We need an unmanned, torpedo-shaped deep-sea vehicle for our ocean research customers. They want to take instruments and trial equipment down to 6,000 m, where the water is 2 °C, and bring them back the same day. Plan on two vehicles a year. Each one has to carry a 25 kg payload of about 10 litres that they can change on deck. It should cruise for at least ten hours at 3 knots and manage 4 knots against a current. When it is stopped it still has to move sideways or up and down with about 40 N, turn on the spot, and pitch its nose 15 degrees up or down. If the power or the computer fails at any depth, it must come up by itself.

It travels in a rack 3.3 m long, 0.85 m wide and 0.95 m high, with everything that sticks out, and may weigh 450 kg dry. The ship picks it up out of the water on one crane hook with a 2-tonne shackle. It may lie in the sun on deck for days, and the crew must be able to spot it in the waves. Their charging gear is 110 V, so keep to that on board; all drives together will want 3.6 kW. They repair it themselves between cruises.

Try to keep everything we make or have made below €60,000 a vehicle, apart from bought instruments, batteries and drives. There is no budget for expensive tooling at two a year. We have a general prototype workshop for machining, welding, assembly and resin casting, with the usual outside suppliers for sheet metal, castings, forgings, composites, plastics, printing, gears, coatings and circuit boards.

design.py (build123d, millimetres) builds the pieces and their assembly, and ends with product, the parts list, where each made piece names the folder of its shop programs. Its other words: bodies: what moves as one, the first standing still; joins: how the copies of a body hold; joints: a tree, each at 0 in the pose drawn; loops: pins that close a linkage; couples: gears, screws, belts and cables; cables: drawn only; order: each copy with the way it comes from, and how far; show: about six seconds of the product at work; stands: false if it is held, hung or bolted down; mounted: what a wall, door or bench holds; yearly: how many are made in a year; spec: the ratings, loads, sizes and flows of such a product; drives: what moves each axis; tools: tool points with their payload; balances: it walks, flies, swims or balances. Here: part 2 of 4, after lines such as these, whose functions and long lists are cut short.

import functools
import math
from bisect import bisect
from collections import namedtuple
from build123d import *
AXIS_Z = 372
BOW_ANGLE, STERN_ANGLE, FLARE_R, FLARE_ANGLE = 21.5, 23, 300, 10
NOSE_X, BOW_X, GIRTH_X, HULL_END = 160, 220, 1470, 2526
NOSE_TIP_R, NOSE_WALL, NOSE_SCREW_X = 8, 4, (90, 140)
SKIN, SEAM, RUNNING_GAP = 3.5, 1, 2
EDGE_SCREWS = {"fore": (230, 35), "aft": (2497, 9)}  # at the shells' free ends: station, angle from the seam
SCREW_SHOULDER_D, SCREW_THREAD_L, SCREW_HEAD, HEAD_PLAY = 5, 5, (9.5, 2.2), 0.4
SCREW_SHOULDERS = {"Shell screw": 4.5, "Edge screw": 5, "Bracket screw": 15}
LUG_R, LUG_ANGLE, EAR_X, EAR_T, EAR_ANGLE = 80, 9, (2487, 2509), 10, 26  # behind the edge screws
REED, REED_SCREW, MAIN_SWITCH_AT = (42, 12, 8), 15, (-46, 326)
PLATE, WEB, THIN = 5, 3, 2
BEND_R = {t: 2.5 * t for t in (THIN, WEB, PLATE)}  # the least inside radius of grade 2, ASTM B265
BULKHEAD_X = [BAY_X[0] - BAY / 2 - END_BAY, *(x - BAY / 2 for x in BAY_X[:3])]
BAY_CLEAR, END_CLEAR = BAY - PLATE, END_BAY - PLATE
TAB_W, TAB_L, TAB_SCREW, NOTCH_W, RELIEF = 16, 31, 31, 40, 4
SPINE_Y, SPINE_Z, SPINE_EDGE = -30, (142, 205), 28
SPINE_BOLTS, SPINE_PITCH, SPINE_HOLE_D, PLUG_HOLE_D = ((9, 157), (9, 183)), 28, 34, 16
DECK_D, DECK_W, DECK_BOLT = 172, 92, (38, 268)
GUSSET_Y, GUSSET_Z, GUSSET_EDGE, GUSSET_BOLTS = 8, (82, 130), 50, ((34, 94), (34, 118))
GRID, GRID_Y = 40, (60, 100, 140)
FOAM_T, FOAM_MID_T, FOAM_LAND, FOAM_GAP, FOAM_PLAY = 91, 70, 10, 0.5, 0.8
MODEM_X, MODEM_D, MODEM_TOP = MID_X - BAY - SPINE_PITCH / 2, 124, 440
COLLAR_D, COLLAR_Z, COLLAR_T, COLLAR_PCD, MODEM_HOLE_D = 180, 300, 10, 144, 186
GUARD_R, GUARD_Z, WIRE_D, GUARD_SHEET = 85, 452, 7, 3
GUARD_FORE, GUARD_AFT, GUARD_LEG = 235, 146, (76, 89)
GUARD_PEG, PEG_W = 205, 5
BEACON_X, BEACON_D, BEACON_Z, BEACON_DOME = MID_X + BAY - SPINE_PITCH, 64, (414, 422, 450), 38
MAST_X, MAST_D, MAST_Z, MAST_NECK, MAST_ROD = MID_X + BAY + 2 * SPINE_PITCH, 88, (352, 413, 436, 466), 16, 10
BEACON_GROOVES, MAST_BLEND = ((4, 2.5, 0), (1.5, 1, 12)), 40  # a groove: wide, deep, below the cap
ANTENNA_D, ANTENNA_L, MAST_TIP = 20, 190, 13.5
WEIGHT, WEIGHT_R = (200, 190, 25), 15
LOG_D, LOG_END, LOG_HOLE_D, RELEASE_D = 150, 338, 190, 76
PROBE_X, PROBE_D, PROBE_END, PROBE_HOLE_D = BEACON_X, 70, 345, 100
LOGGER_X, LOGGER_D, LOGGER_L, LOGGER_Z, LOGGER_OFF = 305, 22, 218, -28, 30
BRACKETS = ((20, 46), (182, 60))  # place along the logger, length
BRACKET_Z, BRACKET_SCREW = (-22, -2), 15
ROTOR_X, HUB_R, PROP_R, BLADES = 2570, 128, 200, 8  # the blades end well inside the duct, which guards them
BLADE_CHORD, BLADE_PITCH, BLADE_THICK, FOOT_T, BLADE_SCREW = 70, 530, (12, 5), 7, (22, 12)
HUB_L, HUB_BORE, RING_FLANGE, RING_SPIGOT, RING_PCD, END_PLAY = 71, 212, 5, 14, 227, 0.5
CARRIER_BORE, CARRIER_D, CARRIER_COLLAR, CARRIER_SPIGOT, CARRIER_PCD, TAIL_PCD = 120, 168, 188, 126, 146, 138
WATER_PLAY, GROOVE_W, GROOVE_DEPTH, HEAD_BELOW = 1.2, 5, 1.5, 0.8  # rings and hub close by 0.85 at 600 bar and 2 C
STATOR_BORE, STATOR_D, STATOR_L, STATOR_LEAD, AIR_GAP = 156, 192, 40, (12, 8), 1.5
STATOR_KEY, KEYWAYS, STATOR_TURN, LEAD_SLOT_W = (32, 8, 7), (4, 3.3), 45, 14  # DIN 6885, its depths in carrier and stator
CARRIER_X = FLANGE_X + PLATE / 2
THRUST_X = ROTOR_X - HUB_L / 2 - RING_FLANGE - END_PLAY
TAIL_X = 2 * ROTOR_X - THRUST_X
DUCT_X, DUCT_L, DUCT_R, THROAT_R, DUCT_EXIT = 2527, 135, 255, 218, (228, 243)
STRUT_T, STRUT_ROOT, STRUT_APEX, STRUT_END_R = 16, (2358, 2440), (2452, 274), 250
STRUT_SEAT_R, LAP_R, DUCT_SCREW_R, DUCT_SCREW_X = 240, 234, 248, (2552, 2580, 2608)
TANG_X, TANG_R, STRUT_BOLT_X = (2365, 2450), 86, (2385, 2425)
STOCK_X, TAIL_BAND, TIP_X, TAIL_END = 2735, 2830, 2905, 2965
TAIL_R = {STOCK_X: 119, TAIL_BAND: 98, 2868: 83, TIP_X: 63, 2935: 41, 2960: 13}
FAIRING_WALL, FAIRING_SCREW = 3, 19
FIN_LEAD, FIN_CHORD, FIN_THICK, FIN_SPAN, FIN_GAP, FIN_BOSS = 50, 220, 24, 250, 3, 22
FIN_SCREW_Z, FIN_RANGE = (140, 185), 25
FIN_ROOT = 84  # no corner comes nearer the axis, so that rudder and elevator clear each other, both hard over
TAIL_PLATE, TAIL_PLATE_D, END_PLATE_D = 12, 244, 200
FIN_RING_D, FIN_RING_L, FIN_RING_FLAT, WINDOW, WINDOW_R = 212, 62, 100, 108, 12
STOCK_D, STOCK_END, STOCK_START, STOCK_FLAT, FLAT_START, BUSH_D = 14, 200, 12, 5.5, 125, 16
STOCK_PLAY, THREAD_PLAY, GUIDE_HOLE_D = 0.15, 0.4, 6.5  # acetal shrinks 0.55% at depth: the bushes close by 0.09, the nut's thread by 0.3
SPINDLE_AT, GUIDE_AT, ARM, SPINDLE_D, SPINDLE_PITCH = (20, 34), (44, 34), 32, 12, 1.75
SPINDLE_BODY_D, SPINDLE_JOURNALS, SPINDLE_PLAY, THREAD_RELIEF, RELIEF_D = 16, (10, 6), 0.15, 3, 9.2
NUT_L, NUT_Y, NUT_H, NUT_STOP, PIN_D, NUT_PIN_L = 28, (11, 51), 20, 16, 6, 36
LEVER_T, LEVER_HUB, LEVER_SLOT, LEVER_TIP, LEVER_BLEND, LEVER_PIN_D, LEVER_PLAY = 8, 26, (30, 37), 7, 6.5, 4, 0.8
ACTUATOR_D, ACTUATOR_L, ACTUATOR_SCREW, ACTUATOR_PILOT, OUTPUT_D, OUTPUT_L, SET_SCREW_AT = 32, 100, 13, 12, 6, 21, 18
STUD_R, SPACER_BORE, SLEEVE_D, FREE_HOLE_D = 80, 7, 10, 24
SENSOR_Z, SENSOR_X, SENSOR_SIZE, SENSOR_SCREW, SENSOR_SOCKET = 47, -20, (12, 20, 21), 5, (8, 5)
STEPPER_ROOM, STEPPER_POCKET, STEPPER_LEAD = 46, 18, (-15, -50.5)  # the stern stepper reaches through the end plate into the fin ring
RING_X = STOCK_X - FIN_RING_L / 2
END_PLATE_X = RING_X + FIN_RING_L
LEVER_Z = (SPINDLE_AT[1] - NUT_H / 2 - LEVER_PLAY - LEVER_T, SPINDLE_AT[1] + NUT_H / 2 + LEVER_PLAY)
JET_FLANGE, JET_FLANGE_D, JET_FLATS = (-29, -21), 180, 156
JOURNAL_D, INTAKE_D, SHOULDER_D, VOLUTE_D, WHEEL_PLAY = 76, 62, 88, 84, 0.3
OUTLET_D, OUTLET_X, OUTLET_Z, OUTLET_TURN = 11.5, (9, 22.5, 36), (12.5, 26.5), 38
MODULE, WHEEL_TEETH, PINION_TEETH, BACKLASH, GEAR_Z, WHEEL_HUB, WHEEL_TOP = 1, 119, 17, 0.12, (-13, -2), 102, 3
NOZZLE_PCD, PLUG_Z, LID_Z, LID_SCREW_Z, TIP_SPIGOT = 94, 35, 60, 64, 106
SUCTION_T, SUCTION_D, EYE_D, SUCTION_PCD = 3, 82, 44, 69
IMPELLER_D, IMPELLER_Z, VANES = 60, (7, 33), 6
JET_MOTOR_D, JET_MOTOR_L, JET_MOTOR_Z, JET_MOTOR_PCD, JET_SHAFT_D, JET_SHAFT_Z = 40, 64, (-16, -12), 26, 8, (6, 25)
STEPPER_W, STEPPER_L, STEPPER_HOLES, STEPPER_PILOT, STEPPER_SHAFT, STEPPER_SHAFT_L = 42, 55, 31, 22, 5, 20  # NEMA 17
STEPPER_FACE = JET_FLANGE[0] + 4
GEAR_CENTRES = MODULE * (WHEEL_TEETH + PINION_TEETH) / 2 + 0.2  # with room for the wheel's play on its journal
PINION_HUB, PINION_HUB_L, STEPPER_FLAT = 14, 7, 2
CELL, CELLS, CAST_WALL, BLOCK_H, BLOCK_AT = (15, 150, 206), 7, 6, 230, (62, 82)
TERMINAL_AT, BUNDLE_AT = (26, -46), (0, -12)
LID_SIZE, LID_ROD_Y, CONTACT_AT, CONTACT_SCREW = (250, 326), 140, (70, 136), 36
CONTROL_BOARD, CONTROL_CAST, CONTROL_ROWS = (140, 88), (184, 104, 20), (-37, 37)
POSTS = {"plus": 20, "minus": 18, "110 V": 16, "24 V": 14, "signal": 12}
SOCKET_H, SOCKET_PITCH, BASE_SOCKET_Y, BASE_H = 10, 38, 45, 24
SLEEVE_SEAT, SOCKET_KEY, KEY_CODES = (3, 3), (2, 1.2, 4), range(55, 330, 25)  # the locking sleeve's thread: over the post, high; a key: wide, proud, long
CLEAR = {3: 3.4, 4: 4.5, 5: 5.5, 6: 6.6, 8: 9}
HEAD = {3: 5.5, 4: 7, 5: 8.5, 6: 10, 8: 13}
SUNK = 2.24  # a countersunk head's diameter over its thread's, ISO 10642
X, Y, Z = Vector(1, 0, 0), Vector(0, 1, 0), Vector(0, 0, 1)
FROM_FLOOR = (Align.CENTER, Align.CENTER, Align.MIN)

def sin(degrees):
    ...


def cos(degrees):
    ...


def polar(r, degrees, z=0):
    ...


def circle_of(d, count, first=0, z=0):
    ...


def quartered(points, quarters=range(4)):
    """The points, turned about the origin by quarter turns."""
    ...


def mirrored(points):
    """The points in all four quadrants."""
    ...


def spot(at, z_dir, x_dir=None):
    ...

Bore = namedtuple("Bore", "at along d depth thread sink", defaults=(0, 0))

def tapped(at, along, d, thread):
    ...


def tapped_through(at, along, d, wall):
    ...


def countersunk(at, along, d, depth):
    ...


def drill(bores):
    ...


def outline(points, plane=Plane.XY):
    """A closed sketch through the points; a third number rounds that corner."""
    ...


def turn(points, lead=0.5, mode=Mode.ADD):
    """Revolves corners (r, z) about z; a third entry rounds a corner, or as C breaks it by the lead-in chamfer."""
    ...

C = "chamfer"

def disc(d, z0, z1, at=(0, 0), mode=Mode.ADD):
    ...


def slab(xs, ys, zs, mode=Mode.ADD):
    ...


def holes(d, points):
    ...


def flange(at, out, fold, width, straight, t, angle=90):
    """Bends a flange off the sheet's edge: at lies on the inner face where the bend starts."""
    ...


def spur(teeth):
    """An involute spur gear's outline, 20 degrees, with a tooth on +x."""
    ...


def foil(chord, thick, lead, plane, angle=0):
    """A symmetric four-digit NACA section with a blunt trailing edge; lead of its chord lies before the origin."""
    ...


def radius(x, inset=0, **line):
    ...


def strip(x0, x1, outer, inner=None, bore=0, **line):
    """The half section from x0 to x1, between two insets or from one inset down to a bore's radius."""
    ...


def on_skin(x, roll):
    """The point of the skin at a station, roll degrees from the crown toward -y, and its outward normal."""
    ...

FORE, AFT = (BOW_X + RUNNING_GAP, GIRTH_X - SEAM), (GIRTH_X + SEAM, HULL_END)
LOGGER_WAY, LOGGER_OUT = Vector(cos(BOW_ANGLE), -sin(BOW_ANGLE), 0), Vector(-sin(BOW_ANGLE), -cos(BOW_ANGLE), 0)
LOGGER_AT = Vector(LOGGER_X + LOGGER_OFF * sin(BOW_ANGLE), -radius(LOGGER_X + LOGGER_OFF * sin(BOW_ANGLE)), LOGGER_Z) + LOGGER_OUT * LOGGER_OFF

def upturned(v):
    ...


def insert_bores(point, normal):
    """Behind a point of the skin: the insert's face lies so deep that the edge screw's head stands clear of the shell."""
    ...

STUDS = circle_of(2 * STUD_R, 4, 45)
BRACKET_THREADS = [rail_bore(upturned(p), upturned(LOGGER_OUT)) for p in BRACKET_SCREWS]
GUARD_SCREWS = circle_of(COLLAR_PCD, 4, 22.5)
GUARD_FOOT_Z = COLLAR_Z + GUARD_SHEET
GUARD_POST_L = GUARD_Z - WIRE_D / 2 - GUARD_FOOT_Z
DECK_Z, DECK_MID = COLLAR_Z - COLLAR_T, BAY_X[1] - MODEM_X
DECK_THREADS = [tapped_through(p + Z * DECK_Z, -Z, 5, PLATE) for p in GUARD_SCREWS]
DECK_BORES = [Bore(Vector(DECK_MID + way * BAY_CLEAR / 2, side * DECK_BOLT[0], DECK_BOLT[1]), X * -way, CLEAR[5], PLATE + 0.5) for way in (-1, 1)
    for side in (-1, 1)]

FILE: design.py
def make_modem_deck():
    """Bridges the bay under the modem's collar; the guard is screwed to it, and a knock goes into the bulkheads."""
    bend = PLATE + BEND_R[PLATE]
    length = BAY_CLEAR - 2 * bend
    with BuildPart() as piece:
        with BuildSketch(Plane.XY.offset(DECK_Z)):
            Circle(DECK_D / 2)
            with Locations((DECK_MID, 0)):
                Rectangle(length - 2 * RELIEF, DECK_W)
                with GridLocations(0, 2 * DECK_BOLT[0], 1, 2):
                    Rectangle(length, TAB_W)
            holes(MODEM_D + 2, [(0, 0)])
        extrude(amount=-PLATE)
        for x, y in mirrored([(length / 2, DECK_BOLT[0])]):
            flange((DECK_MID + x, y, DECK_Z - PLATE), X * math.copysign(1, x), -Z, TAB_W, DECK_Z - bend - DECK_BOLT[1] + 10, PLATE)
        drill(DECK_THREADS + DECK_BORES)
    return piece.part


def make_guard_foot():
    with BuildPart() as piece:
        with BuildSketch():
            Circle(COLLAR_D / 2)
            holes(MODEM_D + 2, [(0, 0)])
            holes(CLEAR[5], GUARD_SCREWS)
        extrude(amount=GUARD_SHEET)
    return piece.part


def make_guard_post():
    with BuildPart() as piece:
        disc(WIRE_D, 0, GUARD_POST_L)
    return piece.part


def make_guard_hoop():
    with BuildPart() as piece:
        Torus(GUARD_R, WIRE_D / 2)
    return piece.part


def guard_blade(way, reach, crest):
    """A plate in the centre plane that leads lines over the modem; a peg in the shell steadies the long one's tip."""
    inner, outer = GUARD_LEG
    top, deck = GUARD_Z - WIRE_D / 2, lambda s: radius(MODEM_X + way * s) + 2
    points = [(inner, GUARD_FOOT_Z), (inner, top), *crest(top), (reach, deck(reach) + 2), (reach, deck(reach))]
    a, b, low = GUARD_PEG + PEG_W / 2, GUARD_PEG - PEG_W / 2, radius(MODEM_X - GUARD_PEG, SKIN) + 0.3
    peg = [(a, deck(a)), (a, low), (b, low), (b, deck(b))]
    points += [*peg, (outer + 40, deck(outer + 40)), (outer, top - 70)] if way < 0 else [(outer, deck(outer))]
    with BuildPart() as piece:
        extrude(outline([(way * s, *rest) for s, *rest in [*points, (outer, GUARD_FOOT_Z)]], Plane.XZ), GUARD_SHEET / 2, both=True)
    return piece.part


def make_fore_guard_blade():
    return guard_blade(-1, GUARD_FORE, lambda top: [(GUARD_LEG[1], top)])


def make_aft_guard_blade():
    return guard_blade(1, GUARD_AFT, lambda top: [(GUARD_LEG[1] + 16, top, 20), (GUARD_AFT - 14, top - 45, 120)])


def spine_bores(pitches, thread):
    return [tapped((k * pitches * SPINE_PITCH / 2, 0, SPINE_Z[1]), Z, 6, thread) for k in (-1, 1)]


WIDE_FEET, NARROW_FEET, MAST_FEET = spine_bores(3, 12), spine_bores(2, 12), spine_bores(2, 15)
COLLAR_BORES = [Bore(p + Z * COLLAR_Z, -Z, CLEAR[5], COLLAR_T + 1) for p in GUARD_SCREWS]
SIDE_SOCKET_Z = SPINE_Z[1] + BASE_H / 2


def key_angles(service, code):
    """A pole of the battery takes its plug at any angle."""
    return () if service in ("plus", "minus") else (0, KEY_CODES[code])


def wet_socket(place, service="signal", code=0):
    """The thread for the plug's locking sleeve, the post, and its keys."""
    post, (width, proud, length), (wider, seat) = POSTS[service], SOCKET_KEY, SLEEVE_SEAT
    with Locations(place):
        disc(post + wider, -2, seat)
        disc(post, seat, SOCKET_H)
        for a in key_angles(service, code):
            with Locations(Rot(0, 0, a)):
                slab((0, post / 2 + proud), (-width / 2, width / 2), (seat, seat + length))


def side_socket(way=Y):
    return spot(way * RELEASE_D / 2 + Z * SIDE_SOCKET_Z, way, Z)


BASE_SOCKET = spot((0, BASE_SOCKET_Y, SPINE_Z[1]), -Z, Y)  # beside the spine's edge, where a plug has the open bay before it
ANTENNA_SOCKET = spot((0, 0, SPINE_Z[1] - WEB), -Z, Y)  # it reaches through the spine, and is plugged in from below


def make_mast():
    """Clear enough to show the flasher in its cone; the antenna's rod stands out of its tip."""
    shoulder, neck, tip, _ = MAST_Z
    with BuildPart() as piece:
        bore, way, floor = (ANTENNA_D + 0.4) / 2, (MAST_ROD + 0.3) / 2, SPINE_Z[1] + ANTENNA_L
        turn([(bore, SPINE_Z[1], C), (MAST_D / 2, SPINE_Z[1], C), (MAST_D / 2, shoulder), (MAST_NECK / 2, neck, MAST_BLEND), (MAST_TIP / 2, tip),
                (way, tip), (way, floor + 0.6 * (bore - way)), (bore, floor)], 1)
        drill(MAST_FEET)
    return piece.part


def make_antenna():
    """Its aerial lies in the rod's top, 70 to 100 over the hull's crown."""
    low, step, top = SPINE_Z[1], SPINE_Z[1] + ANTENNA_L, MAST_Z[3]
    with BuildPart() as piece:
        turn([(0, low), (ANTENNA_D / 2, low), (ANTENNA_D / 2, step), (MAST_ROD / 2, step), (MAST_ROD / 2, top, C), (0, top)], 1)
        disc(POSTS["signal"] + SLEEVE_SEAT[0], low - WEB, low)
        wet_socket(ANTENNA_SOCKET)
    return piece.part


def make_modem():
    with BuildPart() as piece:
        disc(MODEM_D, SPINE_Z[1], MODEM_TOP)
        fillet(piece.edges().sort_by(Axis.Z)[-1], 6)
        disc(COLLAR_D, DECK_Z, COLLAR_Z)
        wet_socket(BASE_SOCKET)
        drill(WIDE_FEET + COLLAR_BORES)
    return piece.part


def make_beacon():
    with BuildPart() as piece:
        disc(BEACON_D, SPINE_Z[1], BEACON_Z[0])
        for wide, deep, below in BEACON_GROOVES:
            r, top = BEACON_D / 2, BEACON_Z[0] - below
            turn([(r - deep, top), (r, top), (r, top - wide), (r - deep, top - wide)], mode=Mode.SUBTRACT)
        disc(RELEASE_D, SPINE_Z[1], SPINE_Z[1] + BASE_H)
        wet_socket(side_socket())
        drill(NARROW_FEET)
    return piece.part


def make_beacon_head():
    low, cap, top = BEACON_Z
    with BuildPart() as piece:
        revolve(outline([(0, low), (BEACON_D / 2, low), (BEACON_D / 2, cap, 2), (BEACON_DOME / 2, cap), (BEACON_DOME / 2, top, BEACON_DOME / 2 - 1),
                (0, top)], Plane.XZ))
    return piece.part


def make_doppler_log():
    """Four transducers, each 30 degrees off the axis."""
    with BuildPart() as piece:
        turn([(0, SPINE_Z[1]), (MODEM_D / 2, SPINE_Z[1]), (MODEM_D / 2, LOG_END - 70), (LOG_D / 2, LOG_END - 60), (LOG_D / 2, LOG_END - 36),
                (12, LOG_END), (0, LOG_END)])
        for a in range(45, 360, 90):
            with Locations(spot(polar(44, a, LOG_END - 20), polar(sin(30), a, cos(30)))):
                Cylinder(24, 16)
        wet_socket(BASE_SOCKET)
        drill(WIDE_FEET)
    return piece.part


def make_water_probe():
    """It looks out through the belly, into fresh sea."""
    low = SPINE_Z[1]
    with BuildPart() as piece:
        turn([(0, low), (RELEASE_D / 2, low), (RELEASE_D / 2, low + BASE_H), (PROBE_D / 2, low + BASE_H), (PROBE_D / 2, PROBE_END, C), (0, PROBE_END)], 3)
        wet_socket(side_socket(X))
        drill(NARROW_FEET)
    return piece.part


def make_release_magnet():
    with BuildPart() as piece:
        disc(RELEASE_D, SPINE_Z[1], AXIS_Z - WEIGHT[2])
        with Locations((0, 0, SPINE_Z[1] + BASE_H)):
            turn([(20, 0), (RELEASE_D, 0), (RELEASE_D, 70), (20, 70)], mode=Mode.SUBTRACT)
        wet_socket(side_socket())
        drill(NARROW_FEET)
    return piece.part


def make_drop_weight():
    with BuildPart() as piece:
        with BuildSketch():
            RectangleRounded(*WEIGHT[:2], WEIGHT_R)
        extrude(amount=WEIGHT[2])
    return piece.part


# Logger and brackets are drawn along x from the logger's nose, with the hull toward +y
LOGGER_FRAME = spot(LOGGER_AT, Z, LOGGER_WAY)
LOGGER_BORES = [Bore(Vector(s, 0, LOGGER_D / 2), -Z, 4, 8, 8) for s, _ in BRACKETS]
BRACKET_SEATS = [(LOGGER_FRAME.inverse() * Pos(upturned(b.at))).position for b in BRACKET_THREADS]  # where the screws' shoulders meet the rail


def make_logger():
    """It runs on its own cell and is read out on deck, so no lead ties the shell to the frame."""
    with BuildPart() as piece:
        revolve(outline([(0, 0), (0, 6), (8, LOGGER_D / 2, 4), (LOGGER_L - 20, LOGGER_D / 2), (LOGGER_L - 20, LOGGER_D / 2 + 1),
                (LOGGER_L, LOGGER_D / 2 + 1, 1), (LOGGER_L, 0)]), Axis.X)
        drill(LOGGER_BORES)
    return piece.part


def logger_bracket(at, length):
    low, high = (z - LOGGER_Z for z in BRACKET_Z)
    with BuildPart() as bow:
        revolve(strip(BOW_X, LOGGER_X + 2 * LOGGER_L, -0.1), Axis.X)
    with BuildPart() as piece:
        with BuildSketch(Plane.XY.offset(low)):
            with Locations((at, LOGGER_OFF / 2)):
                RectangleRounded(length, LOGGER_OFF + 16, 3)
        extrude(amount=high - low)
        add(bow.part.moved(LOGGER_FRAME.inverse()), mode=Mode.SUBTRACT)
        with BuildSketch(Plane.YZ):
            Circle(LOGGER_D / 2)
        extrude(amount=LOGGER_L - 20, mode=Mode.SUBTRACT)
        with BuildSketch(Plane.YZ.offset(LOGGER_L - 21)):
            Circle(LOGGER_D / 2 + 1.5)
        extrude(amount=40, mode=Mode.SUBTRACT)
        disc(CLEAR[4], low, high, (at, 0), Mode.SUBTRACT)
        disc(HEAD[4] + 1, high - 5, high, (at, 0), Mode.SUBTRACT)
        for seat in (p for p in BRACKET_SEATS if abs(p.X - at) < length / 2):
            with Locations(spot(seat, -Y)):
                disc(SCREW_SHOULDER_D + 0.3, 0, LOGGER_OFF, mode=Mode.SUBTRACT)
                disc(SCREW_HEAD[0] + 0.5, SCREW_SHOULDERS["Bracket screw"] - HEAD_PLAY / 2, 2 * LOGGER_OFF, mode=Mode.SUBTRACT)
    return piece.part


def make_fore_logger_bracket():
    return logger_bracket(*BRACKETS[0])


def make_aft_logger_bracket():
    return logger_bracket(*BRACKETS[1])


def make_reed_switch():
    """Worked by a magnet: the stop switch behind the key plate, and the main switch, which is seen and reached through the bail's slot."""
    with BuildPart() as piece:
        Box(*REED, align=FROM_FLOOR)
        drill([Bore(Vector(k * REED_SCREW, 0, REED[2]), -Z, CLEAR[4], REED[2] + 1) for k in (-1, 1)])
    return piece.part


# ---------------------------------------------------------------- ring motor, propeller and duct; z runs aft, but x in duct and struts

CARRIER_L = TAIL_X - CARRIER_X
STATOR_X = ROTOR_X - STATOR_L / 2
FOOT_R = HUB_R - FOOT_T
CARRIER_BORES = [tapped(p, Z, 8, 18) for p in circle_of(CARRIER_PCD, 8, 22.5)] + [tapped(p, -Z, 6, 16)
    for p in circle_of(TAIL_PCD, 8, 22.5, CARRIER_L)]
SEAT_R, STATOR_Z = STATOR_BORE / 2 - 0.05, ROTOR_X - CARRIER_X
BLADE_SCREWS = [countersunk(polar(HUB_R - 0.2, -k * BLADE_SCREW[1], k * BLADE_SCREW[0]), polar(-1, -k * BLADE_SCREW[1]), 5, FOOT_T + 1)
    for k in (-1, 1)]
RING_SCREWS = [Bore(p, Z, CLEAR[4], RING_FLANGE + 1, 0, SUNK * 4 + 2 * HEAD_BELOW) for p in circle_of(RING_PCD, 4, 22.5)]
GROOVES, GROOVE_R = range(0, 360, 90), CARRIER_D / 2
ROTOR_PINS = [Bore(polar(FOOT_R, a), polar(-1, a), PIN_D, 21) for a in (0, 180)]
HUB_BORES = [
    *(tapped_through(polar(FOOT_R, a, k * BLADE_SCREW[0]), polar(-1, a), 5, FOOT_R - HUB_BORE / 2) for n in range(BLADES) for k in (-1, 1)
        for a in [n * 360 / BLADES - k * BLADE_SCREW[1]]),
    *(tapped(p, Z * -way, 4, 13) for way in (-1, 1) for p in circle_of(RING_PCD, 4, -way * 22.5, way * HUB_L / 2)),
]


def keyway():
    with BuildSketch(Plane.YZ.offset(SEAT_R)) as plan:
        with Locations((0, STATOR_Z)):
            SlotOverall(*STATOR_KEY[:2], 90)
    return plan.sketch


def lead_slot():
    """Open to the carrier's aft end, so that the stator slides on and off with its lead."""
    with BuildSketch(Plane.YZ.offset(-SEAT_R)) as plan:
        with Locations((0, (STATOR_Z + CARRIER_L) / 2)):
            SlotCenterToCenter(CARRIER_L - STATOR_Z, LEAD_SLOT_W, 90)
    return plan.sketch


def make_motor_carrier():
    """Carries the stator, the front bearing and the whole tail; the steering motors lie in its bore."""
    bore, collar, seat = CARRIER_BORE / 2, THRUST_X - CARRIER_X, STATOR_X - CARRIER_X
    with BuildPart() as piece:
        turn([(bore, -4, C), (CARRIER_SPIGOT / 2, -4, C), (CARRIER_SPIGOT / 2, 0), (CARRIER_D / 2, 0, C), (CARRIER_D / 2, collar - 14),
                (CARRIER_COLLAR / 2, collar - 14, C), (CARRIER_COLLAR / 2, collar, C),
              (CARRIER_D / 2, collar), (CARRIER_D / 2, seat, C), (SEAT_R, seat), (SEAT_R, CARRIER_L, C), (bore, CARRIER_L, C)], 0.8)
        extrude(keyway(), KEYWAYS[0], dir=-X, mode=Mode.SUBTRACT)
        extrude(lead_slot(), SEAT_R - bore + 2, dir=X, mode=Mode.SUBTRACT)
        drill(CARRIER_BORES)
    return piece.part


def make_stator_key():
    with BuildPart() as piece:
        extrude(keyway().translate(X * -KEYWAYS[0]), STATOR_KEY[2], dir=X)
    return piece.part


def make_stator():
    """Keyed, and clamped by the tail flange: it comes off when the front bearing ring is renewed."""
    bore, half, key = STATOR_BORE / 2, STATOR_L / 2, STATOR_KEY[1] / 2 + 0.02
    with BuildPart() as piece:
        turn([(bore, -half, C), (STATOR_D / 2, -half, C), (STATOR_D / 2, half, C), (bore, half, C)], 1)
        slab((0, bore + KEYWAYS[1]), (-key, key), (-half, half), Mode.SUBTRACT)
        with Locations(spot(X * -bore, X)):
            Cylinder(STATOR_LEAD[0] / 2, 2 * STATOR_LEAD[1])
    return piece.part


def make_rotor():
    inner, outer, half = STATOR_D / 2 + AIR_GAP, HUB_BORE / 2 - 0.05, HUB_L / 2 - RING_SPIGOT
    with BuildPart() as piece:
        turn([(inner, -half, C), (outer, -half, C), (outer, half, C), (inner, half, C)])
        drill(ROTOR_PINS)
    return piece.part


def make_propeller_hub():
    with BuildPart() as piece:
        turn([(HUB_BORE / 2, -HUB_L / 2, C), (FOOT_R, -HUB_L / 2, C), (FOOT_R, HUB_L / 2, C), (HUB_BORE / 2, HUB_L / 2, C)], 0.8)
        drill(HUB_BORES + ROTOR_PINS)
    return piece.part


def make_bearing_ring():
    """Radial and thrust bearing; four grooves lead the sea through it."""
    bore, spigot, length = (CARRIER_D + WATER_PLAY) / 2, HUB_BORE / 2 - 0.05, RING_FLANGE + RING_SPIGOT
    with BuildPart() as piece:
        turn([(bore, 0, C), (HUB_R, 0, C), (HUB_R, RING_FLANGE), (spigot, RING_FLANGE), (spigot, length, C), (bore, length, C)], 0.8)
        for a in GROOVES:
            with Locations(Rot(0, 0, a)):
                slab((bore - 2, HUB_R + 1), (-GROOVE_W / 2, GROOVE_W / 2), (0, GROOVE_DEPTH), Mode.SUBTRACT)
                disc(GROOVE_W, 0, length, (GROOVE_R, 0), Mode.SUBTRACT)
        drill(RING_SCREWS)
    return piece.part


def make_blade():
    """A square-tipped blade of even pitch on a foot that is an eighth of the hub's skin."""
    half = 180 / BLADES - 0.15
    with BuildPart() as piece:
        radii = (FOOT_R + 1, (FOOT_R + PROP_R) / 2, PROP_R + 1)
        thick = (BLADE_THICK[0], sum(BLADE_THICK) / 2, BLADE_THICK[1])
        loft([foil(BLADE_CHORD, t, BLADE_CHORD / 2, Plane.YZ.offset(r), math.degrees(math.atan(BLADE_PITCH / (2 * math.pi * r)))) for r,
                t in zip(radii, thick)])
        Cylinder(PROP_R, HUB_L, mode=Mode.INTERSECT)
        revolve(outline([(FOOT_R, 0.3 - HUB_L / 2), (HUB_R, 0.3 - HUB_L / 2), (HUB_R, HUB_L / 2 - 0.3), (FOOT_R, HUB_L / 2 - 0.3)],
                Plane.XZ.rotated((0, 0, -half))), Axis.Z, 2 * half)
        drill(BLADE_SCREWS)
    return piece.part


def make_duct_segment():
    """A quarter of the duct, about +y; its ends lap under the struts. Four pieces for one ring"""
    section = [(0, DUCT_R, 9), (DUCT_L, DUCT_EXIT[1], 4), (DUCT_L, DUCT_EXIT[0], 4), (DUCT_L - 45, THROAT_R, 150), (28, THROAT_R, 40),
        (0, DUCT_R - 22, 12)]
    along, half = (-1, DUCT_L + 1), STRUT_T / 2 + 0.3
    with BuildPart() as piece:
        revolve(outline(section, Plane.XY.rotated((-50, 0, 0))), Axis.X, 100)
        for way in (-1, 1):
            with Locations(Rot(way * 45, 0, 0)):
                slab(along, (150, 300), (way * half, way * 60), Mode.SUBTRACT)
                slab(along, (STRUT_SEAT_R, 300), (-half, half + 0.01), Mode.SUBTRACT)
                slab(along, (LAP_R, 300 if way > 0 else 150), (-half - 0.2, half + 0.2), Mode.SUBTRACT)
                for x in DUCT_SCREW_X:
                    with Locations(Location((x - DUCT_X, STRUT_SEAT_R, 0), (90, 0, 0))):
                        Cylinder(1.7 if way > 0 else CLEAR[4] / 2, STRUT_SEAT_R - THROAT_R - 2, align=FROM_FLOOR, mode=Mode.SUBTRACT)
    return piece.part


def make_strut():
    """Swept back from the hull, then along the duct as a rib; its tang is bolted to a gusset, and two ears hold the shells' ends."""
    lead, trail = STRUT_ROOT
    end = DUCT_X + DUCT_L
    with BuildPart() as piece:
        blade = [(lead, radius(lead) - 2), (*STRUT_APEX, 14), (end, STRUT_END_R, 5), (end, STRUT_SEAT_R), (DUCT_X - 28, STRUT_SEAT_R, 30),
            (trail - 12, radius(trail) - 6), (TANG_X[0], radius(trail) - 6)]
        extrude(outline(blade, Plane.XZ), STRUT_T / 2, both=True)
        leading = lambda p: p.X < STRUT_APEX[0] - 30 and p.Z > radius(lead)
        flanks = piece.edges().filter_by(lambda e: abs(e.center().Y) > STRUT_T / 2 - 0.1)
        crest = flanks.filter_by(lambda e: e.center().Z > STRUT_SEAT_R + 8 or leading(e.center()))
        fillet(crest, 3.5)
        slab(TANG_X, (-STRUT_T / 2, STRUT_T / 2), (TANG_R, radius(TANG_X[1], SKIN) + 2))
        extrude(strip(trail - 30, HULL_END, 0, SKIN + 3).rotate(Axis.X, 90), STRUT_T / 2, both=True)
        revolve(strip(*EAR_X, SKIN + 0.2, SKIN + EAR_T).rotate(Axis.X, 90 - EAR_ANGLE / 2), Axis.X, EAR_ANGLE)
        screw_x, angle = EDGE_SCREWS["aft"]
        for side in (-1, 1):
            drill(insert_bores(*on_skin(screw_x, side * angle)))
        drill([Bore(Vector(x, STRUT_T / 2, sum(GUSSET_Z) / 2), -Y, CLEAR[6], STRUT_T + 1) for x in STRUT_BOLT_X])
        for x in DUCT_SCREW_X:
            disc(CLEAR[4], STRUT_SEAT_R, DUCT_SCREW_R, (x, 0), Mode.SUBTRACT)
            disc(8.6, DUCT_SCREW_R, STRUT_APEX[1], (x, 0), Mode.SUBTRACT)
    return piece.part


# ---------------------------------------------------------------- steering gear; plates have z aft, x to starboard, y up

DRIVEN = (0, 1, 3)  # quarter turns from the rudder's actuator to the port and the starboard elevator's
SPINDLES, GUIDES = quartered([SPINDLE_AT], DRIVEN), quartered([GUIDE_AT], DRIVEN)
FREE_AT = quartered([SPINDLE_AT], [2])[0]
ACTUATOR_SCREWS = quartered([(SPINDLE_AT[0], SPINDLE_AT[1] + k * ACTUATOR_SCREW) for k in (-1, 1)], DRIVEN)
TAIL_FLANGE_BORES = [
    *(Bore(p + Z * TAIL_PLATE, -Z, d, TAIL_PLATE + 1) for d,
        points in ((ACTUATOR_PILOT, SPINDLES), (PIN_D + 0.03, GUIDES), (CLEAR[3], ACTUATOR_SCREWS), (CLEAR[6], circle_of(TAIL_PCD, 8, 22.5)),
        (FREE_HOLE_D, [FREE_AT]), (18, circle_of(2 * SENSOR_Z, 4))) for p in points),
    *(tapped_through(p + Z * TAIL_PLATE, -Z, 6, TAIL_PLATE) for p in STUDS),
]
END_PLATE_BORES = [Bore(p + Z * PLATE, -Z, d, PLATE + 1) for d, points in ((SPINDLE_JOURNALS[1] + 2, SPINDLES), (PIN_D + 0.05, GUIDES))
    for p in points]
STOCK_BORES = [Bore(p, -p.normalized(), BUSH_D, FIN_RING_FLAT - WINDOW / 2 + 1) for p in circle_of(2 * FIN_RING_FLAT, 4)]
SENSOR_BORES = [Bore(p, polar(-1, 90 + 90 * k), CLEAR[4], FIN_RING_FLAT - WINDOW / 2 + 1) for k in DRIVEN
    for p in quartered([(side * SENSOR_SCREW, FIN_RING_FLAT, SENSOR_X) for side in (-1, 1)], [k])]
FAIRING_BORES = [tapped(polar(FIN_RING_D / 2, a, k * FAIRING_SCREW), polar(-1, a), 4, 17) for a in range(45, 360, 90) for k in (-1, 1)]
LEVER_BORES = [Bore(Vector(LEVER_HUB / 2, 0, LEVER_T / 2), -X, LEVER_PIN_D, LEVER_HUB + 1)]
NUT_BORES = [tapped_through((NUT_L / 2, *SPINDLE_AT), -X, SPINDLE_D, NUT_L), Bore(Vector(NUT_L / 2, *GUIDE_AT), -X, GUIDE_HOLE_D, NUT_L + 1),
    Bore(Vector(0, ARM, SPINDLE_AT[1] + NUT_H / 2), -Z, PIN_D - 0.04, NUT_H + 1)]
# The spindle, from the tail flange's front face: where its journal, body, thread and rear journal start, and its end
SPINDLE_Z = (3, TAIL_PLATE + 1 + SPINDLE_PLAY, STOCK_X - TAIL_X - NUT_STOP - NUT_L / 2 + THREAD_RELIEF, END_PLATE_X - TAIL_X - 1 - SPINDLE_PLAY,
    END_PLATE_X + PLATE - TAIL_X)
SPINDLE_BORES = [tapped_through((0, SPINDLE_BODY_D / 2, SET_SCREW_AT), -Y, 4, SPINDLE_BODY_D)]


def make_tail_flange():
    """Its collar clamps the stator and is the rear bearing's journal."""
    collar = STATOR_X + STATOR_L - TAIL_X
    with BuildPart() as piece:
        turn([(12, 0, C), (STATOR_BORE / 2, 0), (STATOR_BORE / 2, collar, C), (CARRIER_D / 2, collar, C), (CARRIER_D / 2, 0),
                (TAIL_PLATE_D / 2, 0, C), (TAIL_PLATE_D / 2, TAIL_PLATE, C), (12, TAIL_PLATE, C)], 0.8)
        drill(TAIL_FLANGE_BORES)
    return piece.part

def stepper_room(reach, r):
    """Round the stern stepper, from 2 inside its inner flank outward."""
    with BuildSketch() as plan:
        with Locations((0, STEPPER_ROOM / 2 - GEAR_CENTRES - reach / 2)):
            RectangleRounded(STEPPER_ROOM, reach, r)
    return plan.sketch


def make_fin_ring():
    """Holds the bushes of all three stocks; nuts and levers work in its window."""
    with BuildPart() as piece:
        with BuildSketch():
            Circle(FIN_RING_D / 2)
            Rectangle(2 * FIN_RING_FLAT, 2 * FIN_RING_FLAT, mode=Mode.INTERSECT)
            RectangleRounded(WINDOW, WINDOW, WINDOW_R, mode=Mode.SUBTRACT)
            holes(SLEEVE_D + 0.1, STUDS)
        extrude(amount=FIN_RING_L / 2, both=True)
        extrude(stepper_room(STEPPER_ROOM, 6).translate(Z * FIN_RING_L / 2), STEPPER_POCKET, dir=-Z, mode=Mode.SUBTRACT)
        drill(STOCK_BORES + SENSOR_BORES + FAIRING_BORES)
    return piece.part


def make_end_plate():
    with BuildPart() as piece:
        with BuildSketch():
            Circle(END_PLATE_D / 2)
            holes(JET_MOTOR_D + 16, [(0, 0)])
            holes(CLEAR[6], STUDS)
            holes(22, quartered([(0, SENSOR_Z)], DRIVEN))
            add(stepper_room(END_PLATE_D / 2, 3), mode=Mode.SUBTRACT)
        extrude(amount=PLATE)
        drill(END_PLATE_BORES)
    return piece.part


SPACERS = {
    "bow": (14, BULKHEAD_X[0] - PLATE / 2 - BOW_X + JET_FLANGE[0]),
    "tail": (16, RING_X - TAIL_X - TAIL_PLATE),
    "ring": (SLEEVE_D, FIN_RING_L),
    "flood": (16, FOAM_MID_T),
    "jet": (14, TAIL_BAND + JET_FLANGE[0] - END_PLATE_X - PLATE),
}


def spacer(d, length, bore=SPACER_BORE):
    with BuildPart() as piece:
        disc(d, 0, length)
        disc(bore, 0, length, mode=Mode.SUBTRACT)
    return piece.part


def make_bow_spacer():
    return spacer(*SPACERS["bow"])


def make_tail_spacer():
    return spacer(*SPACERS["tail"])


def make_ring_spacer():
    """Takes the studs' pull through the fin ring, which would creep."""
    return spacer(*SPACERS["ring"])


def make_flood_spacer():
    """Stands in for each of the two quarters of foam that are left out beside the flood opening."""
    return spacer(*SPACERS["flood"])


def make_jet_spacer():
    return spacer(*SPACERS["jet"])


def make_spindle():
    """Its thread locks itself, and is cut under size for the nut's shrinkage; its body stops the nut just past the fin's range."""
    start, head, relief, shoulder, end = SPINDLE_Z
    r, body, bore, neck = SPINDLE_D / 2, SPINDLE_BODY_D / 2, OUTPUT_D / 2 + 0.025, relief - THREAD_RELIEF
    front, rear = (d / 2 - 0.02 for d in SPINDLE_JOURNALS)
    with BuildPart() as piece:
        turn([(bore, start), (front, start, C), (front, head), (body, head, C), (body, neck), (RELIEF_D / 2, neck), (RELIEF_D / 2, relief), (r, relief),
                (r, shoulder, C),
              (rear, shoulder), (rear, end, C), (0, end), (0, OUTPUT_L + 2 + 0.6 * bore), (bore, OUTPUT_L + 2)])
        drill(SPINDLE_BORES)
    return piece.part


def make_spindle_nut():
    with BuildPart() as piece:
        with BuildSketch(Plane.YZ):
            with Locations((sum(NUT_Y) / 2, SPINDLE_AT[1])):
                RectangleRounded(NUT_Y[1] - NUT_Y[0], NUT_H, 3)
        extrude(amount=NUT_L / 2, both=True)
        drill(NUT_BORES)
    return piece.part


def make_lever():
    """Two on each stock fork the nut and take both ends of its pin, level with the spindle."""
    with BuildPart() as piece:
        with BuildSketch() as plan:
            Circle(LEVER_HUB / 2)
            with Locations((0, LEVER_SLOT[1] / 2)):
                SlotCenterToCenter(LEVER_SLOT[1], 2 * LEVER_TIP, 90)
            fillet(plan.vertices().filter_by(lambda v: 1 < v.Y < LEVER_HUB / 2), LEVER_BLEND)
            holes(STOCK_D, [(0, 0)])
            with Locations((0, sum(LEVER_SLOT) / 2)):
                SlotCenterToCenter(LEVER_SLOT[1] - LEVER_SLOT[0], PIN_D + 0.1, 90, mode=Mode.SUBTRACT)
        extrude(amount=LEVER_T)
        drill(LEVER_BORES)
    return piece.part


def fin_ends(start):
    return (1, -1) if start < 0 else (1,)


def stock_bores(start):
    fins = [tapped_through((0, way * STOCK_FLAT, way * z), Y * -way, 4, STOCK_FLAT + STOCK_D / 2) for way in fin_ends(start) for z in FIN_SCREW_Z]
    return [*(Bore(Vector(STOCK_D / 2, 0, z + LEVER_T / 2), -X, LEVER_PIN_D, STOCK_D + 1) for z in LEVER_Z), *fins]


def stock(start):
    r = (STOCK_D - STOCK_PLAY) / 2
    with BuildPart() as piece:
        turn([(0, start), (r, start, C), (r, STOCK_END, C), (0, STOCK_END)], 0.8)
        for way in fin_ends(start):
            slab((-r, r), (way * STOCK_FLAT, way * STOCK_D), (way * FLAT_START, way * STOCK_END), Mode.SUBTRACT)
        drill(stock_bores(start))
    return piece.part


def make_rudder_stock():
    return stock(-STOCK_END)


def make_elevator_stock():
    return stock(STOCK_START)


def tail_line(x0, x1, grow=0):
    """The tail's outline (x, r) from x0 to x1, both ends of its arcs."""
    points = [(TAIL_X + SEAM, HUB_R), *TAIL_R.items()]
    for k in range(0, len(points) - 1, 2):
        if x0 - 2 <= points[k][0] and points[k + 2][0] <= x1 + 2:
            ThreePointArc(*((min(max(x, x0), x1), r + grow) for x, r in points[k:k + 3]))


def tail_radius(x):
    arc = Edge.make_three_point_arc((TAIL_X + SEAM, HUB_R), (STOCK_X, TAIL_R[STOCK_X]), (TAIL_BAND, TAIL_R[TAIL_BAND]))
    return arc.arc_center.Y + math.sqrt(arc.radius**2 - (x - arc.arc_center.X) ** 2)


FAIRING_SCREWS = [countersunk(Vector(x, 0, 0) + out * (tail_radius(x) - 0.9), -out, 4, 18)
    for x in (STOCK_X - FAIRING_SCREW, STOCK_X + FAIRING_SCREW) for out in (Vector(0, side * sin(45), cos(45)) for side in (-1, 1))]
FIN_SCREWS = [countersunk((0, FIN_THICK / 2 - 0.6, z), -Y, 4, FIN_THICK / 2 - 3) for z in FIN_SCREW_Z]


def make_tail_fairing():
    x0, x1 = TAIL_X + SEAM, TAIL_BAND - RUNNING_GAP
    with BuildPart() as piece:
        with BuildSketch():
            with BuildLine():
                for grow in (0, -FAIRING_WALL):
                    tail_line(x0, x1, grow)
                for x, r in ((x0, HUB_R), (x1, TAIL_R[TAIL_BAND])):
                    Line((x, r), (x, r - FAIRING_WALL))
            make_face()
        revolve(axis=Axis.X, revolution_arc=180)
        pad = [(RING_X + 2, FIN_RING_D / 2), (END_PLATE_X - 2, FIN_RING_D / 2), *((x, tail_radius(x) - 2) for x in (END_PLATE_X - 2, RING_X + 2))]
        for middle in (45, 135):
            revolve(outline(pad, Plane.XY.rotated((middle - 6, 0, 0))), Axis.X, 12)
        split(bisect_by=Plane.XY.offset(SEAM / 4))
        drill([Bore(X * STOCK_X + out * HUB_R, -out, FIN_BOSS + 3, 20) for out in (Y, Z, -Y)] + FAIRING_SCREWS)
    return piece.part


def make_fin():
    """Rudder and elevator alike: all-moving, balanced, in the propeller's wash. Its stock is the z axis."""
    with BuildPart() as tail:
        with BuildSketch():
            with BuildLine():
                tail_line(TAIL_X + SEAM, TIP_X, FIN_GAP)
                Polyline((TAIL_X + SEAM, HUB_R + FIN_GAP), (TAIL_X + SEAM, 0), (TAIL_END, 0), (TIP_X, TAIL_R[TIP_X] + FIN_GAP))
            make_face()
        revolve(axis=Axis.X)
    with BuildPart() as piece:
        extrude(foil(FIN_CHORD, FIN_THICK, FIN_LEAD + 0.5, Plane.XY.offset(FIN_SPAN)), FIN_SPAN - FIN_ROOT, dir=-Z)
        add(tail.part.moved(Pos(-STOCK_X, 0, 0)), mode=Mode.SUBTRACT)
        disc(FIN_BOSS, FIN_RING_FLAT + 1.6, HUB_R)
        bore = (STOCK_D - STOCK_PLAY) / 2 + 0.15
        turn([(0, FIN_RING_FLAT), (bore + 2.4, FIN_RING_FLAT), (bore, FIN_RING_FLAT + 2.4), (bore, STOCK_END + 2), (0, STOCK_END + 2)],
            mode=Mode.SUBTRACT)
        slab((-5, 5), (STOCK_FLAT + 0.15, bore + 1), (FLAT_START + 1, STOCK_END + 3))  # the flat that takes the torque
        drill(FIN_SCREWS)
    return piece.part


ACTUATOR_BORES = [Bore(Vector(0, k * ACTUATOR_SCREW, 0), -Z, 3, 6, 6) for k in (-1, 1)]
SENSOR_THREAD = [Bore(Vector(SENSOR_X, side * SENSOR_SCREW, WINDOW / 2), -Z, 4, 10, 10) for side in (-1, 1)]


def make_actuator():
    with BuildPart() as piece:
        turn([(0, -ACTUATOR_L), (14, -ACTUATOR_L, C), (14, -38), (ACTUATOR_D / 2, -38, C), (ACTUATOR_D / 2, 0, C), (ACTUATOR_PILOT / 2 - 0.02, 0),
                (ACTUATOR_PILOT / 2 - 0.02, 1.5), (OUTPUT_D / 2 + 0.03, 1.5), (OUTPUT_D / 2 + 0.03, -20), (0, -20)])
        drill(ACTUATOR_BORES)
    return piece.part


def make_actuator_shaft():
    with BuildPart() as piece:
        turn([(0, -19.95), (OUTPUT_D / 2, -19.95), (OUTPUT_D / 2, OUTPUT_L, C), (0, OUTPUT_L)], 0.3)
        slab((-3, 3), (OUTPUT_D / 2 - 0.5, OUTPUT_D), (SET_SCREW_AT - 7, OUTPUT_L), Mode.SUBTRACT)
    return piece.part


def make_angle_sensor():
    """It stands 4 from the ring magnet on the stock, in some 50 mT that turn with the fin."""
    with BuildPart() as piece:
        with Locations((SENSOR_X, 0, WINDOW / 2 - SENSOR_SIZE[2])):
            Box(*SENSOR_SIZE, align=FROM_FLOOR)
        with Locations(spot((SENSOR_X - SENSOR_SIZE[0] / 2, 0, SENSOR_Z), -X)):
            Cylinder(SENSOR_SOCKET[0] / 2, SENSOR_SOCKET[1], align=FROM_FLOOR)
        drill(SENSOR_THREAD)
    return piece.part


# ---------------------------------------------------------------- jets, the same at both tips

NOZZLE_SCREWS = circle_of(NOZZLE_PCD, 4, 45)
SUCTION_SCREWS = circle_of(SUCTION_PCD, 6, 30)
JET_MOTOR_SCREWS = circle_of(JET_MOTOR_PCD, 3, 0)
STEPPER_SCREWS = mirrored([(STEPPER_HOLES / 2, STEPPER_HOLES / 2)])
WHEEL_BORES = [tapped_through(p + Z * WHEEL_TOP, -Z, 4, WHEEL_TOP - GEAR_Z[0]) for p in NOZZLE_SCREWS]
PINION_BORES = [tapped_through((0, PINION_HUB / 2, GEAR_Z[0] - PINION_HUB_L / 2), -Y, 3, PINION_HUB / 2 - 1.5)]
JOURNAL_END = WHEEL_TOP + WHEEL_PLAY
JET_MOTOR_BORES = [Bore(p + Z * JET_MOTOR_Z[0], -Z, 3, 6, 6) for p in JET_MOTOR_SCREWS]
JET_SHAFT_BORES = [Bore(Z * JET_SHAFT_Z[1], -Z, 4, 10, 10)]
STEPPER_BORES = [Bore(Vector(*p, STEPPER_FACE), -Z, 3, 5, 5) for p in STEPPER_SCREWS]
VOLUTE_LID_BORES = [Bore(p + Z * LID_Z, Z, CLEAR[4], LID_SCREW_Z - LID_Z + 1) for p in NOZZLE_SCREWS]
NOSE_SCREWS = [countersunk(Vector(0, side * radius(x), BOW_X - x) - n * 0.3, -n, 4, NOSE_WALL + 1) for x in NOSE_SCREW_X for side in (-1, 1)
    for n in [Vector(0, side * cos(BOW_ANGLE), sin(BOW_ANGLE))]]
NOSE_CORE_BORES = [tapped(b.at + b.along * (NOSE_WALL - 0.2), b.along, 4, 14) for b in NOSE_SCREWS]


def nozzle_bores(length):
    return [Bore(p + Z * length, -Z, CLEAR[4], length) for p in NOZZLE_SCREWS]


def outlets(r):
    """The water leaves along the impeller's swirl, by holes too small for a finger: 3.9 L/s at 6.3 m/s push with 25 N."""
    way = polar(1, 90 + OUTLET_TURN)
    return [Bore(polar(x, OUTLET_TURN, z) + way * r, -way, OUTLET_D, r - 3) for x in OUTLET_X for z in OUTLET_Z]


def make_jet_housing():
    """The nozzle wheel turns on its journal; water comes in round the motor, which hangs on three ribs.
    Sleeves take the studs' pull through its flange; at the bow four lugs hold the shells' front edges."""
    with BuildPart() as piece:
        with BuildSketch(Plane.XY.offset(JET_FLANGE[0])):
            Circle(JET_FLANGE_D / 2)
            Rectangle(JET_FLANGE_D, JET_FLATS, mode=Mode.INTERSECT)
            holes(INTAKE_D, [(0, 0)])
            holes(SLEEVE_D + 0.3, STUDS)
            holes(STEPPER_PILOT + 0.4, [(GEAR_CENTRES, 0)])
            holes(CLEAR[3], [(GEAR_CENTRES + x, y) for x, y in STEPPER_SCREWS])
        extrude(amount=JET_FLANGE[1] - JET_FLANGE[0])
        room = STEPPER_W / 2 + 0.3
        slab((GEAR_CENTRES - room, JET_FLANGE_D), (-room, room), (JET_FLANGE[0], STEPPER_FACE), Mode.SUBTRACT)
        screw_x, angle = EDGE_SCREWS["fore"]
        ends = (JET_FLANGE[0], BOW_X - FORE[0] - 1)
        lug = [*((radius(BOW_X - z, SKIN + 0.2), z) for z in ends), *((LUG_R, z) for z in ends[::-1])]
        for a in (side + k * angle for side in (90, 270) for k in (-1, 1)):
            revolve(outline(lug, Plane.XZ.rotated((0, 0, a - LUG_ANGLE / 2))), Axis.Z, LUG_ANGLE)
            drill(insert_bores(polar(radius(screw_x), a, BOW_X - screw_x), polar(cos(BOW_ANGLE), a, sin(BOW_ANGLE))))
        thrust, journal = GEAR_Z[0] - WHEEL_PLAY, JOURNAL_D / 2 - 0.25
        turn([(INTAKE_D / 2, JET_FLANGE[1]), (SHOULDER_D / 2, JET_FLANGE[1]), (SHOULDER_D / 2, thrust), (journal, thrust), (journal, JOURNAL_END, C),
                (INTAKE_D / 2, JOURNAL_END)])
        with BuildSketch(Plane.XY.offset(JET_MOTOR_Z[0])):
            Circle(JET_MOTOR_D / 2)
            with PolarLocations(INTAKE_D / 2 - 6, 3, 60):
                Rectangle(18, 5)
            holes(14.4, [(0, 0)])
            holes(CLEAR[3], JET_MOTOR_SCREWS)
        extrude(amount=JET_MOTOR_Z[1] - JET_MOTOR_Z[0])
        for p in SUCTION_SCREWS:
            disc(2.3, JOURNAL_END - 12, JOURNAL_END, (p.X, p.Y), Mode.SUBTRACT)
    return piece.part


def make_nozzle_wheel():
    with BuildPart() as piece:
        extrude(spur(WHEEL_TEETH).moved(Pos(0, 0, GEAR_Z[0])), GEAR_Z[1] - GEAR_Z[0], dir=Z)
        turn([(0, GEAR_Z[1]), (WHEEL_HUB / 2 - 0.03, GEAR_Z[1]), (WHEEL_HUB / 2 - 0.03, WHEEL_TOP, C), (0, WHEEL_TOP)])
        turn([(0, GEAR_Z[0]), (JOURNAL_D / 2 + 0.5, GEAR_Z[0]), (JOURNAL_D / 2, GEAR_Z[0] + 0.5), (JOURNAL_D / 2, WHEEL_TOP), (0, WHEEL_TOP)],
            mode=Mode.SUBTRACT)
        drill(WHEEL_BORES)
    return piece.part


def make_nozzle_pinion():
    with BuildPart() as piece:
        extrude(spur(PINION_TEETH).moved(Pos(0, 0, GEAR_Z[0])), GEAR_Z[1] - GEAR_Z[0], dir=Z)
        bore, low = STEPPER_SHAFT / 2 + 0.01, GEAR_Z[0] - PINION_HUB_L
        turn([(0, low), (PINION_HUB / 2, low, C), (PINION_HUB / 2, GEAR_Z[0]), (0, GEAR_Z[0])])
        turn([(0, low), (bore + 0.3, low), (bore, low + 0.3), (bore, GEAR_Z[1]), (0, GEAR_Z[1])], mode=Mode.SUBTRACT)
        drill(PINION_BORES)
    return piece.part


def make_suction_plate():
    """Keeps the wheel on its journal against the pump's 136 N, on a coat of PTFE, and is the pump's wear plate."""
    with BuildPart() as piece:
        with BuildSketch(Plane.XY.offset(JOURNAL_END)):
            Circle(SUCTION_D / 2)
            holes(EYE_D, [(0, 0)])
            holes(CLEAR[3], SUCTION_SCREWS)
        extrude(amount=SUCTION_T)
    return piece.part


def make_impeller():
    low, high = IMPELLER_Z
    flat, end = JET_SHAFT_Z
    with BuildPart() as piece:
        with BuildSketch() as vane:
            SlotArc(Edge.make_three_point_arc(polar(14, 0), polar(21.5, -28), polar(IMPELLER_D / 2 - 1.5, -46)), 2.5)
        for k in range(VANES):
            extrude(vane.sketch.moved(Location((0, 0, low), k * 360 / VANES)), high - low - 1, dir=Z)
        turn([(0, flat), (7, flat), (7, high - 10), (11, high - 3), (IMPELLER_D / 2, high - 3), (IMPELLER_D / 2, high), (0, high)])
        with BuildSketch(Plane.XY.offset(flat)):
            Circle(JET_SHAFT_D / 2 + 0.1)
            with Locations((0, JET_SHAFT_D - 0.9)):
                Rectangle(JET_SHAFT_D, JET_SHAFT_D, mode=Mode.SUBTRACT)
        extrude(amount=end - flat, mode=Mode.SUBTRACT)
        disc(CLEAR[4], end, high, mode=Mode.SUBTRACT)
        disc(HEAD[4] + 1, end + 4, high, mode=Mode.SUBTRACT)
    return piece.part


def nozzle_inside(length):
    return [(VOLUTE_D / 2, length, C), (VOLUTE_D / 2, WHEEL_TOP, C), (WHEEL_HUB / 2, WHEEL_TOP), (WHEEL_HUB / 2, 0, C)]


def make_bow_nozzle():
    """The black band: the pump's volute, which turns to aim its outlet."""
    with BuildPart() as piece:
        turn([(radius(BOW_X), 0), (radius(NOSE_X), LID_Z), *nozzle_inside(LID_Z)])
        drill([*nozzle_bores(LID_Z), *outlets(radius(BOW_X))])
    return piece.part


def make_stern_nozzle():
    length = TIP_X - TAIL_BAND
    with BuildPart() as piece:
        with BuildSketch(Plane.XZ):
            with BuildLine():
                ThreePointArc(*((r, x - TAIL_BAND) for x, r in TAIL_R.items() if TAIL_BAND <= x <= TIP_X))
                Polyline((TAIL_R[TIP_X], length), (0, length), (0, 0), (TAIL_R[TAIL_BAND], 0))
            make_face()
        revolve()
        spigot, volute, hub = TIP_SPIGOT / 2, VOLUTE_D / 2, WHEEL_HUB / 2
        turn([(0, length), (spigot + 0.5, length), (spigot, length - 0.5), (spigot, LID_Z), (volute + 0.5, LID_Z), (volute, LID_Z - 0.5),
                (volute, WHEEL_TOP), (hub, WHEEL_TOP), (hub, 0.5), (hub + 0.5, 0), (0, 0)], mode=Mode.SUBTRACT)
        drill([*nozzle_bores(LID_Z), *outlets(TAIL_R[TAIL_BAND])])
    return piece.part


def counterbores(top):
    """The four screws that clamp lid and nozzle ring on the wheel lie in counterbores."""
    drill(VOLUTE_LID_BORES)
    for p in NOZZLE_SCREWS:
        disc(HEAD[4] + 1, LID_SCREW_Z, top, (p.X, p.Y), Mode.SUBTRACT)


NOSE_CORE_END, NOSE_CORE_WAIST = BOW_X - NOSE_SCREW_X[0] + 12, (86, 115)
PLUG = [(0, PLUG_Z), (VOLUTE_D / 2 - 0.05, PLUG_Z, C), (VOLUTE_D / 2 - 0.05, LID_Z)]


def make_nose_core():
    """Shuts the bow volute and carries the nose cone."""
    with BuildPart() as piece:
        seat = [(radius(BOW_X - z, NOSE_WALL + 0.1), z) for z in (LID_Z + 3, *NOSE_CORE_WAIST, NOSE_CORE_END)]
        turn([*PLUG, (seat[0][0], LID_Z), *seat[:2], (seat[2][0], seat[1][1]), *seat[2:], (0, NOSE_CORE_END)], 1)
        counterbores(NOSE_CORE_END)
        drill(NOSE_CORE_BORES)
    return piece.part


def make_nose_cone():
    apex = lambda inset: BOW_X + radius(0, inset) * cos(BOW_ANGLE) / sin(BOW_ANGLE)
    with BuildPart() as piece:
        for inset, tip, mode in ((0, NOSE_TIP_R, Mode.ADD), (NOSE_WALL, NOSE_TIP_R - NOSE_WALL, Mode.SUBTRACT)):
            centre = apex(inset) - tip / sin(BOW_ANGLE)
            touch = (tip * cos(BOW_ANGLE), centre + tip * sin(BOW_ANGLE))
            with BuildSketch(Plane.XZ):
                with BuildLine():
                    Polyline(touch, (radius(NOSE_X, inset), LID_Z), (0, LID_Z), (0, centre + tip))
                    RadiusArc((0, centre + tip), touch, tip)
                make_face()
            revolve(mode=mode)
        drill(NOSE_SCREWS)
    return piece.part


def make_tail_tip():
    dome = [(r, x - TAIL_BAND) for x, r in TAIL_R.items() if x >= TIP_X]
    top, rise = TAIL_END - TAIL_BAND, TAIL_END - TAIL_BAND - dome[-1][1]
    with BuildPart() as piece:
        turn([*PLUG, (TIP_SPIGOT / 2 - 0.2, LID_Z, C), (TIP_SPIGOT / 2 - 0.2, dome[0][1]), (0, dome[0][1])], 1)
        with BuildSketch(Plane.XZ):
            with BuildLine():
                ThreePointArc(*dome)
                RadiusArc((0, top), dome[-1], (dome[-1][0] ** 2 + rise**2) / (2 * rise))
                Polyline((0, top), (0, dome[0][1]), dome[0])
            make_face()
        revolve()
        counterbores(top)
    return piece.part


def make_jet_motor():
    face = JET_MOTOR_Z[0]
    with BuildPart() as piece:
        turn([(0, face - JET_MOTOR_L), (JET_MOTOR_D / 2, face - JET_MOTOR_L, C), (JET_MOTOR_D / 2, face), (7, face), (7, face + 2),
                (JET_SHAFT_D / 2 + 0.03, face + 2), (JET_SHAFT_D / 2 + 0.03, face - 40), (0, face - 40)], 1)
        drill(JET_MOTOR_BORES)
    return piece.part


def make_jet_motor_shaft():
    with BuildPart() as piece:
        disc(JET_SHAFT_D, JET_MOTOR_Z[0] - 39.95, JET_SHAFT_Z[1])
        slab((-JET_SHAFT_D, JET_SHAFT_D), (JET_SHAFT_D / 2 - 1, JET_SHAFT_D), (JET_SHAFT_Z[0] - 1, JET_SHAFT_Z[1]), Mode.SUBTRACT)
        drill(JET_SHAFT_BORES)
    return piece.part


def make_stepper():
    face = STEPPER_FACE
    with BuildPart() as piece:
        slab((-STEPPER_W / 2, STEPPER_W / 2), (-STEPPER_W / 2, STEPPER_W / 2), (face - STEPPER_L, face))
        chamfer(piece.edges().filter_by(Axis.Z), 4)
        disc(STEPPER_PILOT, face, face + 2)
        disc(STEPPER_SHAFT + 0.06, face - 20, face + 2, mode=Mode.SUBTRACT)
        drill(STEPPER_BORES)
    return piece.part


def make_stepper_shaft():
    low, high = STEPPER_FACE - 19.95, STEPPER_FACE + STEPPER_SHAFT_L
    with BuildPart() as piece:
        turn([(0, low), (STEPPER_SHAFT / 2, low), (STEPPER_SHAFT / 2, high, C), (0, high)], 0.3)
        slab((-STEPPER_SHAFT, STEPPER_SHAFT), (STEPPER_FLAT, STEPPER_SHAFT), (JET_FLANGE[1], GEAR_Z[1]), Mode.SUBTRACT)
    return piece.part


# ---------------------------------------------------------------- batteries, boards, tanks and cast units

BLOCK = (CELLS * CELL[0] + 2 * CAST_WALL, CELL[1] + 2 * CAST_WALL, BLOCK_H)
TERMINALS = {"plus": Pos(-TERMINAL_AT[0], TERMINAL_AT[1], BLOCK_H), "minus": Pos(*TERMINAL_AT, BLOCK_H), "signal": Location((*BUNDLE_AT, BLOCK_H), 90)}
CONTACTS = mirrored([CONTACT_AT])
LID_BORES = [tapped_through((x + k * CONTACT_SCREW, y, PLATE), -Z, 4, PLATE) for x, y in CONTACTS for k in (-1, 1)]
CONTROL_SCREWS = mirrored([(2 * GRID, GRID)])
CONTROL_SOCKETS = [(k * 18, y) for y in CONTROL_ROWS for k in range(-3, 4)]


@functools.cache
def make_cell_stack():
    """Seven pouch cells in series, their tabs joined on top, with wet-mate sockets for both poles and the taps; drawn without contacts"""
    top = CAST_WALL + CELL[2]
    with BuildPart() as piece:
        slab((-CELLS * CELL[0] / 2 + 1, CELLS * CELL[0] / 2 - 1), (2 - CELL[1] / 2, CELL[1] / 2 - 2), (CAST_WALL + 2, top - 2))
        with Locations((0, 0, CAST_WALL)):
            with GridLocations(CELL[0], 0, CELLS, 1):
                Box(CELL[0] - 2, *CELL[1:], align=FROM_FLOOR)
        for k in range(CELLS - 1):
            x, y = (k - CELLS / 2 + 1) * CELL[0], TERMINAL_AT[1] * (-1) ** k
            slab((x - CELL[0] / 2 - 2, x + CELL[0] / 2 + 2), (y - 20, y + 20), (top - 2, top + 6))
        for service, place in TERMINALS.items():
            disc(POSTS[service] + SLEEVE_SEAT[0], top - 2, BLOCK_H, tuple(place.position)[:2])
            wet_socket(place, service)
    return piece.part
